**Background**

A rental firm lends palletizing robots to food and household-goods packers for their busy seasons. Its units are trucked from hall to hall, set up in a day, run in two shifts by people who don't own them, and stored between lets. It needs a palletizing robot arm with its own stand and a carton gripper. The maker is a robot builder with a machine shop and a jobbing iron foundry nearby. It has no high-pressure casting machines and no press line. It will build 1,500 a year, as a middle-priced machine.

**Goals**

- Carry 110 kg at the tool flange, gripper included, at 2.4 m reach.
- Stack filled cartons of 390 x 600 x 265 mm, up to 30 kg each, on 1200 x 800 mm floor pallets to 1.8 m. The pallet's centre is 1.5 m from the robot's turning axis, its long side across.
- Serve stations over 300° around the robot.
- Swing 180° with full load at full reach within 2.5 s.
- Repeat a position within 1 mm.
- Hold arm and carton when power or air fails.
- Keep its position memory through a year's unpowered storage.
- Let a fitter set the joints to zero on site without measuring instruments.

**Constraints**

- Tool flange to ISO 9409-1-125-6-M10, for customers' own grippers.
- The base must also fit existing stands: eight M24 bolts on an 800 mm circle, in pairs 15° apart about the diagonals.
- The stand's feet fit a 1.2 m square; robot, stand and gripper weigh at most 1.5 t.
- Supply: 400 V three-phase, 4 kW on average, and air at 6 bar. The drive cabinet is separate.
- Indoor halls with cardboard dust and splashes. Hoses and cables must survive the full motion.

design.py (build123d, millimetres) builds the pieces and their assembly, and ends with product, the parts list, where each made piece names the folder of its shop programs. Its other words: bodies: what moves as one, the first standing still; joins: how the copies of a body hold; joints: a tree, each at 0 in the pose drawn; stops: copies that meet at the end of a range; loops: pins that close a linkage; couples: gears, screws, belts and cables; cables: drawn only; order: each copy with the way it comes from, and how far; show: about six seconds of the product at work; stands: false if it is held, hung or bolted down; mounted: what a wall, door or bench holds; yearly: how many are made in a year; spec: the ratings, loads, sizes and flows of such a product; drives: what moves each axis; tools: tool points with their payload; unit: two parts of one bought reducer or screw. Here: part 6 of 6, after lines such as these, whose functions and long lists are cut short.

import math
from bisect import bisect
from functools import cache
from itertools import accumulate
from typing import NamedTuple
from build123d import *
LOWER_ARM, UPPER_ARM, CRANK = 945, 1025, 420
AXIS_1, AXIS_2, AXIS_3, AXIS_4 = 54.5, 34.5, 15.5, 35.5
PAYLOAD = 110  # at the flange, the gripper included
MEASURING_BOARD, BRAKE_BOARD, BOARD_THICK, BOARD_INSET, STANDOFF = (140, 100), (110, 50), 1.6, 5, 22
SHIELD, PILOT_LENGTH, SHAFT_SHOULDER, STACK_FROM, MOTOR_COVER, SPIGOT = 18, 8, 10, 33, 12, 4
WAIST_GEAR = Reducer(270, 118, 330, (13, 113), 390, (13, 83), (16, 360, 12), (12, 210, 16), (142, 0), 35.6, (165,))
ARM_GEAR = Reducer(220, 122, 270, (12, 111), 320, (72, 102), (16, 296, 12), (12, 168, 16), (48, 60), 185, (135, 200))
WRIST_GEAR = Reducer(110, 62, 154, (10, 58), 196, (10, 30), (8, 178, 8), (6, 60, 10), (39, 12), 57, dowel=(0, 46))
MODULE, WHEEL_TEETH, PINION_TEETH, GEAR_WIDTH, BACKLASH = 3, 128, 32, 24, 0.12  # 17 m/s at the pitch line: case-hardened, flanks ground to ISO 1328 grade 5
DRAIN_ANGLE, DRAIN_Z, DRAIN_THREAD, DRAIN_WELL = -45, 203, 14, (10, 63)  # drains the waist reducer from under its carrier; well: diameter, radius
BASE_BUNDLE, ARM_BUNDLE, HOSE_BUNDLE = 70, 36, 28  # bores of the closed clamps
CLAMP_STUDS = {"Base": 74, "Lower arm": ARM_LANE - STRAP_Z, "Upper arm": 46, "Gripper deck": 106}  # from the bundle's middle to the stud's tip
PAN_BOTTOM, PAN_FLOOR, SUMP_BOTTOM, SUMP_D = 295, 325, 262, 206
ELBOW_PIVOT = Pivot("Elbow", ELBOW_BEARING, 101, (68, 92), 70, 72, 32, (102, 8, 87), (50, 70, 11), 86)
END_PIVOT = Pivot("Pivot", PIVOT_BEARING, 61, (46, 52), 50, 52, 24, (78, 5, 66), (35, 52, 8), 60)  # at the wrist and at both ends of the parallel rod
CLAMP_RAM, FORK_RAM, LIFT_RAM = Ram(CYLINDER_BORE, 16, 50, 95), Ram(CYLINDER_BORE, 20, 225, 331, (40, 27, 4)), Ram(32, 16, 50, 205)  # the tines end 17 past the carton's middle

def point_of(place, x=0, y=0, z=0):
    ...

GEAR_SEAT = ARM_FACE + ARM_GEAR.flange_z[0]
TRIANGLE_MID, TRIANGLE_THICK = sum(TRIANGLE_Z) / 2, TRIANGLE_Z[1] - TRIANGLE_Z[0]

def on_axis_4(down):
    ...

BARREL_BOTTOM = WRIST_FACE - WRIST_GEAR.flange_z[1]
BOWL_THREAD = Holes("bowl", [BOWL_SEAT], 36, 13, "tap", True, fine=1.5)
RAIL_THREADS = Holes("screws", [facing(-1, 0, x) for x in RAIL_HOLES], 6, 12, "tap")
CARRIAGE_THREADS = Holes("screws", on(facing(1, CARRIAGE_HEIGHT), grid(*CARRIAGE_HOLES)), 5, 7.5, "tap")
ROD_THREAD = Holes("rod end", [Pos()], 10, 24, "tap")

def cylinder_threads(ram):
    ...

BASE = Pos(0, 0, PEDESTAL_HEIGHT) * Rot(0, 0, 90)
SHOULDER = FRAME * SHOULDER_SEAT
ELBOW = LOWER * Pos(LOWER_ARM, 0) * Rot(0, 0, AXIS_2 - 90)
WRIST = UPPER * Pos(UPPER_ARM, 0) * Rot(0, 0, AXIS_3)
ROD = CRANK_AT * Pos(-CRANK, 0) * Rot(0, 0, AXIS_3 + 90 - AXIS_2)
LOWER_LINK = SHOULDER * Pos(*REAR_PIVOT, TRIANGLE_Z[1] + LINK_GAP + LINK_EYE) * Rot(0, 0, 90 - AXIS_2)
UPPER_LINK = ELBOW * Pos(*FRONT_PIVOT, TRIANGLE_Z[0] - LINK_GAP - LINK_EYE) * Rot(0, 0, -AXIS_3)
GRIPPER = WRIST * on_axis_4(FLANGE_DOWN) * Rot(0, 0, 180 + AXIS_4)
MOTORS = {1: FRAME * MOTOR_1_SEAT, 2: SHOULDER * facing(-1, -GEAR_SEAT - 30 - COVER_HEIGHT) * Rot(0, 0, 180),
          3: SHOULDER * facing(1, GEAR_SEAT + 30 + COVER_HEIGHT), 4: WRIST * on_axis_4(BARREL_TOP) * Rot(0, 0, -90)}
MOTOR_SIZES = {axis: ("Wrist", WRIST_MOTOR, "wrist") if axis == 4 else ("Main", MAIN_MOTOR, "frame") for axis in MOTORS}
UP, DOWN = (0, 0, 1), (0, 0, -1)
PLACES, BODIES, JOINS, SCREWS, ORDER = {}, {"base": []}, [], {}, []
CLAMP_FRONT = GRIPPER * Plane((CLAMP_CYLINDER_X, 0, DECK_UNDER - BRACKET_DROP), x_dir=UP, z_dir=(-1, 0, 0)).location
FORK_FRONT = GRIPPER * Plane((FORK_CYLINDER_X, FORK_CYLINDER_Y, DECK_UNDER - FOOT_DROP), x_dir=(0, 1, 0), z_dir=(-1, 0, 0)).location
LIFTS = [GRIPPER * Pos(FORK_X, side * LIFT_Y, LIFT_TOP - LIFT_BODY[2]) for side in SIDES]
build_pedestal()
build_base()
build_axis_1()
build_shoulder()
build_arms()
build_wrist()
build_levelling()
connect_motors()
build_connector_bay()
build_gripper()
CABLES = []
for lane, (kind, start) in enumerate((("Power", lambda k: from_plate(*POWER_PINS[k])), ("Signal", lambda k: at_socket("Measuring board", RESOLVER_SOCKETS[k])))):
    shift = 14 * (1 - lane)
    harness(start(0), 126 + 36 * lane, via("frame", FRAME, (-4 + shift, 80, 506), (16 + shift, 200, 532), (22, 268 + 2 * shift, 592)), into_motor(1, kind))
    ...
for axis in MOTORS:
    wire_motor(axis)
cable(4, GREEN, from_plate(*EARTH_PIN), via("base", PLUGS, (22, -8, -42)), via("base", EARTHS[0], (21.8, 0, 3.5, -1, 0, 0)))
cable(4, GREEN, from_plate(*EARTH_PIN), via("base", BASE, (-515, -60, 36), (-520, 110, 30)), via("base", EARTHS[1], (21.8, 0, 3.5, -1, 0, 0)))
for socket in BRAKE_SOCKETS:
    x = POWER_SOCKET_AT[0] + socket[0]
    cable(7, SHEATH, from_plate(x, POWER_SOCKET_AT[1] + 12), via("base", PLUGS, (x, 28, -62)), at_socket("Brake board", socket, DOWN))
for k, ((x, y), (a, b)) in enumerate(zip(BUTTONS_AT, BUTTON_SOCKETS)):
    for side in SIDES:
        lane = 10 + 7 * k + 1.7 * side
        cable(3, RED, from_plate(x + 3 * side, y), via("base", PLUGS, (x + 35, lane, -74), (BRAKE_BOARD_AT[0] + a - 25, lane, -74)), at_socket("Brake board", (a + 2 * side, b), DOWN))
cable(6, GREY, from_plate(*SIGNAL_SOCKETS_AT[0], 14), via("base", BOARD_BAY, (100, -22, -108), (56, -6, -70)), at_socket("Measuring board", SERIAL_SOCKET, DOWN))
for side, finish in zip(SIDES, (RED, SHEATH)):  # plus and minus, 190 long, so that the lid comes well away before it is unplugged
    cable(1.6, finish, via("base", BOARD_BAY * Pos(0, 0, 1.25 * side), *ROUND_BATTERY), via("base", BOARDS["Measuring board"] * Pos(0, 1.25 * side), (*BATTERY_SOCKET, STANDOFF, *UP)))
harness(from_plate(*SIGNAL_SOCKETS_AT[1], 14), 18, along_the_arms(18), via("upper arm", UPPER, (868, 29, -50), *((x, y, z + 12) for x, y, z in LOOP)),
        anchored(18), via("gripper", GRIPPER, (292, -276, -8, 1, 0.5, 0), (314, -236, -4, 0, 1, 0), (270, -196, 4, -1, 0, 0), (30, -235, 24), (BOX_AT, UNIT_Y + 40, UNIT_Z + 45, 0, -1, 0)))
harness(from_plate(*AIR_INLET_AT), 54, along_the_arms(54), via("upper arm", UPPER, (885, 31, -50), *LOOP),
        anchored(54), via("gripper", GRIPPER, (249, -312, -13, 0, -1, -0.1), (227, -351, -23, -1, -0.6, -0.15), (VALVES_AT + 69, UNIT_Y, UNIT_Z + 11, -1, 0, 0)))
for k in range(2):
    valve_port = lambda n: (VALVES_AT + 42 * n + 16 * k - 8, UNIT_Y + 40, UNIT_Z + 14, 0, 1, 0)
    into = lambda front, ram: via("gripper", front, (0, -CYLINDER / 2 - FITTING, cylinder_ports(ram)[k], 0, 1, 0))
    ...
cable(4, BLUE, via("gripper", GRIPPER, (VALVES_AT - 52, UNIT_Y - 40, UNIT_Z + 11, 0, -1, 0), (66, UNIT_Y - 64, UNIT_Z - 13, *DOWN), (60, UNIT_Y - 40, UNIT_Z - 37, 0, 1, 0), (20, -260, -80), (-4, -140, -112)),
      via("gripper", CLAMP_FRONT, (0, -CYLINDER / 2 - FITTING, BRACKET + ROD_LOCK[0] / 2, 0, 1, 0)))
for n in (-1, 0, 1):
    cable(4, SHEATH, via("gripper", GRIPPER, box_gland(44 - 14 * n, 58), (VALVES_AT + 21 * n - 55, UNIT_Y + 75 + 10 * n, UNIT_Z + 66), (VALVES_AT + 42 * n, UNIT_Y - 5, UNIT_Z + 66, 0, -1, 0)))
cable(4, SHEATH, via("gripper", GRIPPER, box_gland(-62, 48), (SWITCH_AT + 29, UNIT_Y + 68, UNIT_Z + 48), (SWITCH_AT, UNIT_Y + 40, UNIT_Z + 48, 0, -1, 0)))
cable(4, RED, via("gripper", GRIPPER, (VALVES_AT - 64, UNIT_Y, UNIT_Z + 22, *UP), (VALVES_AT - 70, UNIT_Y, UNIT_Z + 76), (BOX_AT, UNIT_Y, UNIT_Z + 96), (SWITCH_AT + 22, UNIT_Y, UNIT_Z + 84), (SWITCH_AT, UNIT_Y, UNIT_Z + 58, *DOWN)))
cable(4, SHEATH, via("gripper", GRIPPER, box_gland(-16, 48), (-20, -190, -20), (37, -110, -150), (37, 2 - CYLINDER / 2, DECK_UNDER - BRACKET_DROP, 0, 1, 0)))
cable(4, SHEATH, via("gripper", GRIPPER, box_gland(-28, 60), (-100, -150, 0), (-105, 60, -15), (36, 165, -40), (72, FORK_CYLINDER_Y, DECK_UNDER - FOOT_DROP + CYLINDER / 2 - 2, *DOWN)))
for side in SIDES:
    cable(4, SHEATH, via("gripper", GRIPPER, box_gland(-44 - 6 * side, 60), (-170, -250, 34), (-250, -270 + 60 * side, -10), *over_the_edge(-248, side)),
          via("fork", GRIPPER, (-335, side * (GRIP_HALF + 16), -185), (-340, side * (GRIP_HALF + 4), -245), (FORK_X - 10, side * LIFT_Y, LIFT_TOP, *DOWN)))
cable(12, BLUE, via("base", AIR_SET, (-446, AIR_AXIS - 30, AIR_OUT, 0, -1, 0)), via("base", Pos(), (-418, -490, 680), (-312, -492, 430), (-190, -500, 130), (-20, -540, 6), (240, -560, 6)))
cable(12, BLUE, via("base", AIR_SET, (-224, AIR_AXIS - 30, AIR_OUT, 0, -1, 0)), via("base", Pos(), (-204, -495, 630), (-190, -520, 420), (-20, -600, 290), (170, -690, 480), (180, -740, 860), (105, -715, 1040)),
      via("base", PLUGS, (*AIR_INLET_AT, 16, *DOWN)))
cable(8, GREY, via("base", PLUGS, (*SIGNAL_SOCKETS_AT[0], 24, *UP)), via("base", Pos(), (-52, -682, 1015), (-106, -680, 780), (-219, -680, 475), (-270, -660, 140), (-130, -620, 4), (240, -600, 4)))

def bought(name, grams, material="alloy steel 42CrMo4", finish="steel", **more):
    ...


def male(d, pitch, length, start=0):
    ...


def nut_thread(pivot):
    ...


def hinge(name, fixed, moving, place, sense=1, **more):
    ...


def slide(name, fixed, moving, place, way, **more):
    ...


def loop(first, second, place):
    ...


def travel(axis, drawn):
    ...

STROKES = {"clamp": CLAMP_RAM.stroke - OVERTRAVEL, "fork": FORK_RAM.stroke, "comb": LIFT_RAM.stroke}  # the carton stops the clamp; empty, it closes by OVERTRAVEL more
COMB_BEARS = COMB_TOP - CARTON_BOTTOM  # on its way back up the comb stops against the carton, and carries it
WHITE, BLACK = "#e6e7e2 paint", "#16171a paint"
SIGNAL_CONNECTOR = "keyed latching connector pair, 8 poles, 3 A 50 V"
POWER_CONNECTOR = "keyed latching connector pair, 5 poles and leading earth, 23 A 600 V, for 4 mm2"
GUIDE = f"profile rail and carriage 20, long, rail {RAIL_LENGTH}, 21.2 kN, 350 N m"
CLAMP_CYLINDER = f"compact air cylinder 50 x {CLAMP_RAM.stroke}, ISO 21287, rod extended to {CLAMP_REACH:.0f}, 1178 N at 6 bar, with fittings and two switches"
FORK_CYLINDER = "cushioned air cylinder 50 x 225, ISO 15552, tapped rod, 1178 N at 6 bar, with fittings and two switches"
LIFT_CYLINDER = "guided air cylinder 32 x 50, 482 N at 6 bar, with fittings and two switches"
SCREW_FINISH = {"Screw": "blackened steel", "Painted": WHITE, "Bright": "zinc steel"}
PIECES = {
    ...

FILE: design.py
    "Wrist motor cover O-ring": {"bought": "ORING 107x2.5"},
    "Wrist motor wave spring": bought("wave spring washer for a ball bearing of 47, strip 0.5, 3 high when free", 2, "spring steel"),
    "Wrist motor output key": bought("parallel key DIN6885 A 6 x 6 x 25", 7, "steel C45"),
    "Wrist motor brake key": bought("parallel key DIN6885 A 6 x 6 x 20", 5, "steel C45"),
    "Resolver stator": bought("frameless resolver size 21, 7 V, 10 kHz", 150),
    "Resolver rotor": bought("frameless resolver size 21, 7 V, 10 kHz", 55),
    "Crank bearing outer ring": bought("ball bearing 6016-2RS C4, 80 x 125 x 22", 425, "bearing steel 100Cr6"),
    "Crank bearing inner ring": bought("ball bearing 6016-2RS C4, 80 x 125 x 22", 425, "bearing steel 100Cr6"),
    "Elbow bearing outer ring": bought("taper roller bearing 30212, 60 x 110 x 23.75", 315, "bearing steel 100Cr6"),
    "Elbow bearing inner ring": bought("taper roller bearing 30212, 60 x 110 x 23.75", 585, "bearing steel 100Cr6"),
    "Pivot bearing outer ring": bought("taper roller bearing 32008, 40 x 68 x 19", 94, "bearing steel 100Cr6"),
    "Pivot bearing inner ring": bought("taper roller bearing 32008, 40 x 68 x 19", 176, "bearing steel 100Cr6"),
    "Triangle bearing outer ring": bought("double-row angular ball bearing 3210-2RS, 50 x 90 x 30.2", 340, "bearing steel 100Cr6"),
    "Triangle bearing inner ring": bought("double-row angular ball bearing 3210-2RS, 50 x 90 x 30.2", 340, "bearing steel 100Cr6"),
    "Link bearing outer ring": bought("double-row angular ball bearing 3206-2RS, 30 x 62 x 23.8", 145, "bearing steel 100Cr6"),
    "Link bearing inner ring": bought("double-row angular ball bearing 3206-2RS, 30 x 62 x 23.8", 145, "bearing steel 100Cr6"),
    "Elbow seal": bought("rotary shaft seal 70 x 110 x 8, NBR", 50, "rubber NBR", "black rubber"),
    "Pivot seal": bought("rotary shaft seal 50 x 68 x 8, NBR", 18, "rubber NBR", "black rubber"),
    "Sleeve seal": bought("rotary shaft seal 100 x 120 x 12, NBR", 55, "rubber NBR", "black rubber"),
    "Triangle circlip": bought("bore circlip DIN 472 90 x 3", 30, "spring steel", "blackened steel", flexible=True),
    "Link circlip": bought("bore circlip DIN 472 62 x 2", 12, "spring steel", "blackened steel", flexible=True),
    "Triangle cover": bought("rubber-coated end cover VK 90 x 10", 60, "rubber NBR", WHITE),
    "Link cover": bought("rubber-coated end cover VK 62 x 7", 25, "rubber NBR", WHITE),
    "Hand hole cover": bought("rubber-coated end cover VK 68 x 8", 32, "rubber NBR", WHITE),
    "Slot liner": bought("rubber edge channel for a wall of 8, cut to 230", 14, "rubber NBR", "black rubber"),
    "Elbow lock nut": bought("lock nut KM 10, DIN 981, M50 x 1.5", 140, "steel C45", threads=nut_thread(ELBOW_PIVOT)),
    "Pivot lock nut": bought("lock nut KM 7, DIN 981, M35 x 1.5", 70, "steel C45", WHITE, threads=nut_thread(END_PIVOT)),
    "Locating pin": {"bought": "ISO2338 20x50"},
    "Diamond pin": bought("diamond locating pin 20 m6 x 50, hardened", 100),
    "Pan dowel": {"bought": "ISO2338 12x30"},
    "Pan diamond pin": bought("diamond locating pin 12 p6 x 30, head e6, hardened", 22),
    "Tool dowel": {"bought": "ISO2338 10x50"},
    "Flange dowel": bought("diamond locating pin 8 m6 x 16, head f6, hardened", 5),
    "Brake dowel": bought("diamond locating pin 5 m6 x 14, head e6, hardened", 1.7),
    "Sleeve O-ring": {"bought": "ORING 96x2.5"},
    "Grease plug": bought("pipe plug DIN906 M10x1, steel", 4, finish=WHITE, threads=male(10, 1, 8)),
    "Drain plug": bought("pipe plug DIN906 M24x1.5, steel", 40, finish="blackened steel", threads=male(24, 1.5, 12)),
    "Drain valve": bought("oil drain valve M14 x 1.5, taper thread, with cap; the drain hose's coupling opens it", 45, "brass C360", "brass", threads=male(DRAIN_THREAD, 1.5, 14)),
    "Oil plug": bought("screw plug DIN908 M20x1.5, steel, with sealing ring", 45, finish="blackened steel", threads=male(20, 1.5, 14)),
    "Buffer": bought("polyurethane stop buffer 100 x 60, 90 Shore A, one stud M16 x 24", 750, "TPU", WHITE, threads=male(16, 2, 24)),
    "Small buffer": bought("polyurethane stop buffer 50 x 40, 90 Shore A, one stud M10 x 16", 130, "TPU", WHITE, threads=male(10, 1.5, 16)),
    "Stop pad": bought("polyurethane block buffer 90 x 40 x 60, 95 Shore A, bonded to a steel back 90 x 70 x 6", 550, "TPU", WHITE),
    "Signal cable gland": bought("cable gland M20 x 1.5, cable 7 to 13 mm, IP68", 35, "brass C360", WHITE, threads=male(20, 1.5, 9)),
    "Power cable gland": bought("cable gland M25 x 1.5, cable 9 to 17 mm, IP68", 55, "brass C360", WHITE, threads=male(25, 1.5, 8)),
    "Motor signal socket": bought(SIGNAL_CONNECTOR, 3, "PA6", "black plastic"),
    "Motor signal plug": bought(SIGNAL_CONNECTOR, 4, "PA6", "black plastic"),
    "Motor power socket": bought(POWER_CONNECTOR, 6, "PA6", "black plastic"),
    "Motor power plug": bought(POWER_CONNECTOR, 10, "PA6", "black plastic"),
    "Power socket": bought("heavy-duty bulkhead connector 16B, keyed, 12 x 40 A 690 V + 12 x 10 A + earth", 260, "aluminium A380", "dark grey paint"),
    "Signal socket": bought("circular connector M23, keyed, 17 poles, panel thread M20 x 1.5", 60, "zinc", "blackened steel", threads=male(20, 1.5, 14)),
    "Air inlet": bought("push-in bulkhead fitting M20 x 1.5, 12 mm tube, 10 bar", 40, "brass C360", "black plastic", threads=male(20, 1.5, 20)),
    "Brake release button": bought("panel push button M16 x 1, momentary, with guard collar, 24 V 10 A, IP67", 20, "PA6", "black plastic", threads=male(16, 1, 20)),
    "Battery": bought("lithium backup battery pack 7.2 V 7.2 Ah, four primary A cells, with fuse, protection diode and keyed plug", 150, "ABS", "black plastic"),
    "Battery stud": {"bought": "STUD M3x10", "finish": "#cfd2d4 paint"},
    "Battery nut": {"bought": "ISO10511 M3"},
    "Lid screw": {"bought": "ISO10642 M4x10", "finish": "#cfd2d4 paint"},
    "Board standoff": {"bought": f"STANDOFF M3x{STANDOFF}"},
    "Foot washer": bought("hardened washer ISO 7092, 25 x 39 x 4", 22, finish="blackened steel"),
    "Washer M8": {"bought": "ISO7089 M8"},
    "Lock nut M8": {"bought": "ISO7040 M8"},
    "Grommet spacer": bought("steel distance sleeve 5.3 x 10 x 8", 3.5, "free-cutting steel 11SMnPb30", "zinc steel"),
    "Earth terminal": bought("insulated earth lug for M5 and 6 mm2, with toothed eye", 1.6, "copper", "#e0c020 plastic"),
    "Base harness clamp": bought("hinged pipe clamp 70 with closing screw M6, on a stud M8 cut to length for the base", 120, finish="zinc steel", threads=male(8, 1.25, CLAMP_STUDS["Base"], BASE_BUNDLE / 2 + 14)),
    "Lower arm harness clamp": bought("hinged pipe clamp 36 with closing screw M6, on a stud M8 cut to length for the lower arm", 80, finish="zinc steel", threads=male(8, 1.25, CLAMP_STUDS["Lower arm"], ARM_BUNDLE / 2 + 14)),
    "Upper arm harness clamp": bought("hinged pipe clamp 36 with closing screw M6, on a stud M8 cut to length for the upper arm", 65, finish="zinc steel", threads=male(8, 1.25, CLAMP_STUDS["Upper arm"], ARM_BUNDLE / 2 + 14)),
    "Gripper deck harness clamp": bought("hinged pipe clamp 28 with closing screw M6, on a stud M8 cut to length for the gripper", 90, finish="zinc steel", threads=male(8, 1.25, CLAMP_STUDS["Gripper deck"], HOSE_BUNDLE / 2 + 14)),
    "Air set": bought("air service unit G3/8, 10 bar: shut-off valve, regulator with gauge, filter", 900, "aluminium A380", "#d8d6cc paint", threads=BOWL_THREAD.threads()),
    "Air set bowl": bought("air service unit G3/8, 10 bar: shut-off valve, regulator with gauge, filter", 90, "PC", "grey plastic", threads=male(36, 1.5, 10)),
    "Air set knob": bought("air service unit G3/8, 10 bar: shut-off valve, regulator with gauge, filter", 20, "ABS", "#c8281e plastic"),
    "Guide rail": bought(GUIDE, 1170, threads=RAIL_THREADS.threads()),
    "Guide carriage": bought(GUIDE, 390, finish="blackened steel", threads=CARRIAGE_THREADS.threads()),
    "Clamp cylinder": bought(CLAMP_CYLINDER, 700, "aluminium 6063-T6", "dark grey paint", threads=cylinder_threads(CLAMP_RAM).threads()),
    "Clamp piston rod": bought(CLAMP_CYLINDER, 440, finish="chrome", threads=ROD_THREAD.threads()),
    "Clamp rod lock": bought("spring-applied lock for a piston rod of 16, 1200 N, held open by air from 3 bar, with fitting", 450, "aluminium 6063-T6", BLACK),
    "Fork cylinder": bought(FORK_CYLINDER, 1700, "aluminium 6063-T6", "aluminium", threads=cylinder_threads(FORK_RAM).threads()),
    "Fork piston rod": bought(FORK_CYLINDER, 800, finish="chrome", threads=ROD_THREAD.threads()),
    "Lift cylinder": bought(LIFT_CYLINDER, 850, "aluminium 6063-T6", BLACK),
    "Lift piston rod": bought(LIFT_CYLINDER, 260, finish="chrome", threads=ROD_THREAD.threads()),
    "Terminal box": bought("terminal box 150 x 80 x 66 with terminals and glands, 24 V, IP65", 380, "ABS", "light grey plastic"),
    "Valve manifold": bought("valve manifold with inlet check valve, a branch ahead of it and three double-solenoid valves 5/2, G1/8, 24 V 3 W", 560, "aluminium 6063-T6", "aluminium"),
    "Solenoid valve": bought("valve manifold with inlet check valve, a branch ahead of it and three double-solenoid valves 5/2, G1/8, 24 V 3 W", 180, "PA6", "#d8401c plastic"),
    "Pressure switch": bought("pressure switch 0 to 10 bar, 24 V", 160, "PA6", "#e0582c plastic"),
    "Carton": bought("filled carton 390 x 600 x 265", 18000, "card", "#a9713f paint", prop=True),
    **{name: {"bought": f"ISO4762 M{d}x{length}", "finish": SCREW_FINISH[name.split()[0]]} for name, (d, length) in SCREWS.items() if d < 24},
    "Foot bolt M24x60": bought("socket cap screw M24 x 60, class 8.8", 360, finish="blackened steel", threads=male(24, 3, 60)),
}

product = {
    "name": "Four-axis palletizing robot, 110 kg, 2.4 m",
    "yearly": 1500,
    "pieces": PIECES,
    "bodies": BODIES,
    "joins": JOINS,

    "joints": [
        hinge("axis 1", "base", "frame", BASE * Pos(0, 0, PAN_BOTTOM), range=travel("axis 1", AXIS_1)),  # the stop pin meets its lug 1.5 degrees further on
        # The controller keeps the angle between the arms within 25 to 155 degrees, and the gripper clear of the pedestal:
        # axis 3 runs its whole range only as axis 2 leans forward with it, not at one place of axis 2
        hinge("axis 2", "frame", "lower arm", SHOULDER * Pos(0, 0, -GEAR_SEAT), -1, range=travel("axis 2", AXIS_2)),
        hinge("axis 3", "frame", "crank", SHOULDER * Pos(0, 0, GEAR_SEAT), -1, range=travel("axis 3", AXIS_3), after={"axis 2": 50 - AXIS_2}),
        hinge("elbow", "lower arm", "upper arm", ELBOW),
        hinge("crank pin", "crank", "parallel rod", ROD),
        hinge("wrist pivot", "upper arm", "wrist", WRIST),
        hinge("triangle pivot", "lower arm", "triangle", ELBOW * Pos(0, 0, TRIANGLE_MID)),
        hinge("lower link pin", "frame", "lower link", LOWER_LINK),
        hinge("upper link pin", "triangle", "upper link", UPPER_LINK),
        hinge("axis 4", "wrist", "gripper", WRIST * on_axis_4(BARREL_BOTTOM), range=travel("axis 4", AXIS_4)),
        hinge("centre gear", "frame", "centre gear", BASE * Pos(0, 0, PAN_BOTTOM)),
        *(hinge(f"rotor {axis}", MOTOR_SIZES[axis][2], f"rotor {axis}", place * Pos(0, 0, STACK_FROM)) for axis, place in MOTORS.items()),
        slide("clamp", "gripper", "clamp", CLAMP_FRONT, (-1, 0, 0)),
        slide("fork", "gripper", "fork", FORK_FRONT, (1, 0, 0), after={"comb": STROKES["comb"]}),
        slide("comb", "fork", "comb", LIFTS[0], DOWN),
    ],
    "loops": [loop("parallel rod", "upper arm", ROD * Pos(LOWER_ARM, 0)), loop("lower link", "triangle", LOWER_LINK * Pos(LOWER_ARM, 0)), loop("upper link", "wrist", UPPER_LINK * Pos(UPPER_ARM, 0))],
    "stops": [{"joint": joint, "at": at, "between": [f"{name} piston rod-1", f"{name} cylinder-1"] if at or joint != "clamp" else ["Jaw pad-1", "Carton-1"]}
              for joint, name in (("clamp", "Clamp"), ("fork", "Fork"), ("comb", "Lift")) for at in (0, STROKES[joint])],
    "couples": [
        {"follows": "centre gear", "drive": "axis 1", "ratio": WAIST_GEAR.ratio, "between": ["Waist reducer input-1", "Waist reducer carrier-1"], "unit": True},
        {"follows": "rotor 1", "drive": "centre gear", "ratio": -WHEEL_TEETH / PINION_TEETH, "between": ["Pinion-1", "Centre gear-1"]},
        {"follows": "rotor 2", "drive": "axis 2", "ratio": ARM_GEAR.ratio, "between": ["Arm reducer input-1", "Arm reducer carrier-1"], "unit": True},
        {"follows": "rotor 3", "drive": "axis 3", "ratio": -ARM_GEAR.ratio, "between": ["Arm reducer input-2", "Arm reducer carrier-2"], "unit": True},
        {"follows": "rotor 4", "drive": "axis 4", "ratio": WRIST_GEAR.ratio, "between": ["Wrist reducer input-1", "Wrist reducer carrier-1"], "unit": True},
    ],
    "drives": [  # motor torque x ratio x 0.82, within the reducer's ratings
        {"joint": "axis 1", "by": ["Main motor stator-1", "Main motor rotor-1"], "rated": 2800, "peak": 7000, "speed": 145, "brake": True},
        {"joint": "axis 2", "by": ["Main motor stator-2", "Main motor rotor-2"], "rated": 3600, "peak": 8000, "speed": 110, "brake": True},
        {"joint": "axis 3", "by": ["Main motor stator-3", "Main motor rotor-3"], "rated": 3600, "peak": 8000, "speed": 120, "brake": True},
        {"joint": "axis 4", "by": ["Wrist motor stator-1", "Wrist motor rotor-1"], "rated": 380, "peak": 800, "speed": 400, "brake": True},
        {"joint": "clamp", "by": ["Clamp cylinder-1", "Clamp piston rod-1"], "rated": 950, "peak": 1057, "speed": 200},  # the cylinders pull, at 6 bar
        {"joint": "fork", "by": ["Fork cylinder-1", "Fork piston rod-1"], "rated": 890, "peak": 990, "speed": 600},
        {"joint": "comb", "by": ["Lift cylinder-1", "Lift piston rod-1"], "rated": 650, "peak": 724, "speed": 200},  # the two lift cylinders together
    ],
    "tools": [{"on": "Tool flange-1", "at": point_of(GRIPPER), "payload_kg": PAYLOAD}],
    # The cabinet, which is left out, holds the drives and the two-channel stop circuit, whose contactors cut the drives and the brakes' lift line.
    #   It has a breaker for the mains and a fuse for each 24 V supply.
    # Earth: the power socket's contact, a lead to the connector plate and one to the base, and a core in each motor's power cable,
    #   which ends on a screw of its own in the motor's housing and so earths the frame and the wrist too.
    # Drive output, 400 V three-phase, 16 A (40 A peak) to each of motors 1 to 3 and 6 A (15 A peak) to motor 4: power socket, one power cable
    #   a motor (4 x 4 mm2, or 4 x 1.5 mm2, with a brake pair), gland, plug and socket under the cover, sleeved leads to the stator.
    # Lift line, 24 V 6.1 A, live only while the drives hold the arm: power socket, brake board (a diode an axis), brake pairs, coils.
    #   A diode and a 33 V suppressor across each coil let its current fall fast, so the brakes close in their catalogue time of about 50 ms.
    # Release supply, 24 V 6.1 A, taken ahead of the stop circuit and so live after an emergency stop: power socket, brake board, the axis's release button, its coil.
    # Measuring supply, 24 V 0.3 A, and the serial line: first signal socket, measuring board, one signal cable a motor, plug and socket, resolver (7 V sine, 10 kHz) and thermistor.
    #   While the cabinet is off, the battery, 7.2 V, feeds only the sleeping controller and its comparators, which count turns by 512 short pulses a second: 0.35 mA, over two years.
    # User supply, 24 V 2 A: second signal socket, user cable, terminal box; from there to the valves, the pressure switch and the cylinder switches.
    # Air, 6 bar: air set, inlet, blue hose, check valve and manifold, red tubes, cylinders. The valves stay as they are without power, so the carton stays gripped.
    #   A blue tube from ahead of the check valve holds the clamp's rod lock open. When the supply falls below 3 bar, its spring grips the rod with 1200 N.
    #   The clamp's 1057 N hold its 10 kg jaw and a 48 kg carton in a swing at full speed and reach, which asks 900 N; the comb's 724 N carry the weight.
    #   Under that force the ribbed jaws spread 1 mm at their pads, and their welds carry under 30 MPa. Below its ribs the fixed jaw's wall bends 0.2 mm more.
    "cables": CABLES,
    "order": ORDER,
    "show": [
        {"move": {"axis 2": -30, "axis 3": -18}, "seconds": 0.7},
        {"move": {"comb": STROKES["comb"]}, "seconds": 0.3},
        {"move": {"fork": STROKES["fork"]}, "seconds": 0.5},
        {"move": {"comb": COMB_BEARS}, "seconds": 0.1},
        {"move": {"axis 1": -115, "axis 4": 80}, "seconds": 1.6},
        {"move": {"axis 2": 22, "axis 3": 45}, "seconds": 1},
        {"move": {"axis 2": -20, "axis 3": -12}, "seconds": 0.9},
        {"move": {"axis 1": 0, "axis 4": 0}, "seconds": 1.6},
        {"move": {"comb": STROKES["comb"], "fork": 0}, "seconds": 0.5},
        {"move": {"comb": 0}, "seconds": 0.3},
        {"move": {"axis 2": 0, "axis 3": 0}, "seconds": 0.6},
        {"move": {"clamp": STROKES["clamp"]}, "seconds": 0.2},
    ],
    "stands": False,
    "mounted": [f"Pedestal foot-{k}" for k in range(1, 5)],
    "spec": {"grams": 1240000, "volts": 400, "watts": 4000, "mates": [["Tool flange-1", "PCD 125"], ["Base-1", "PCD 800"]]},
}
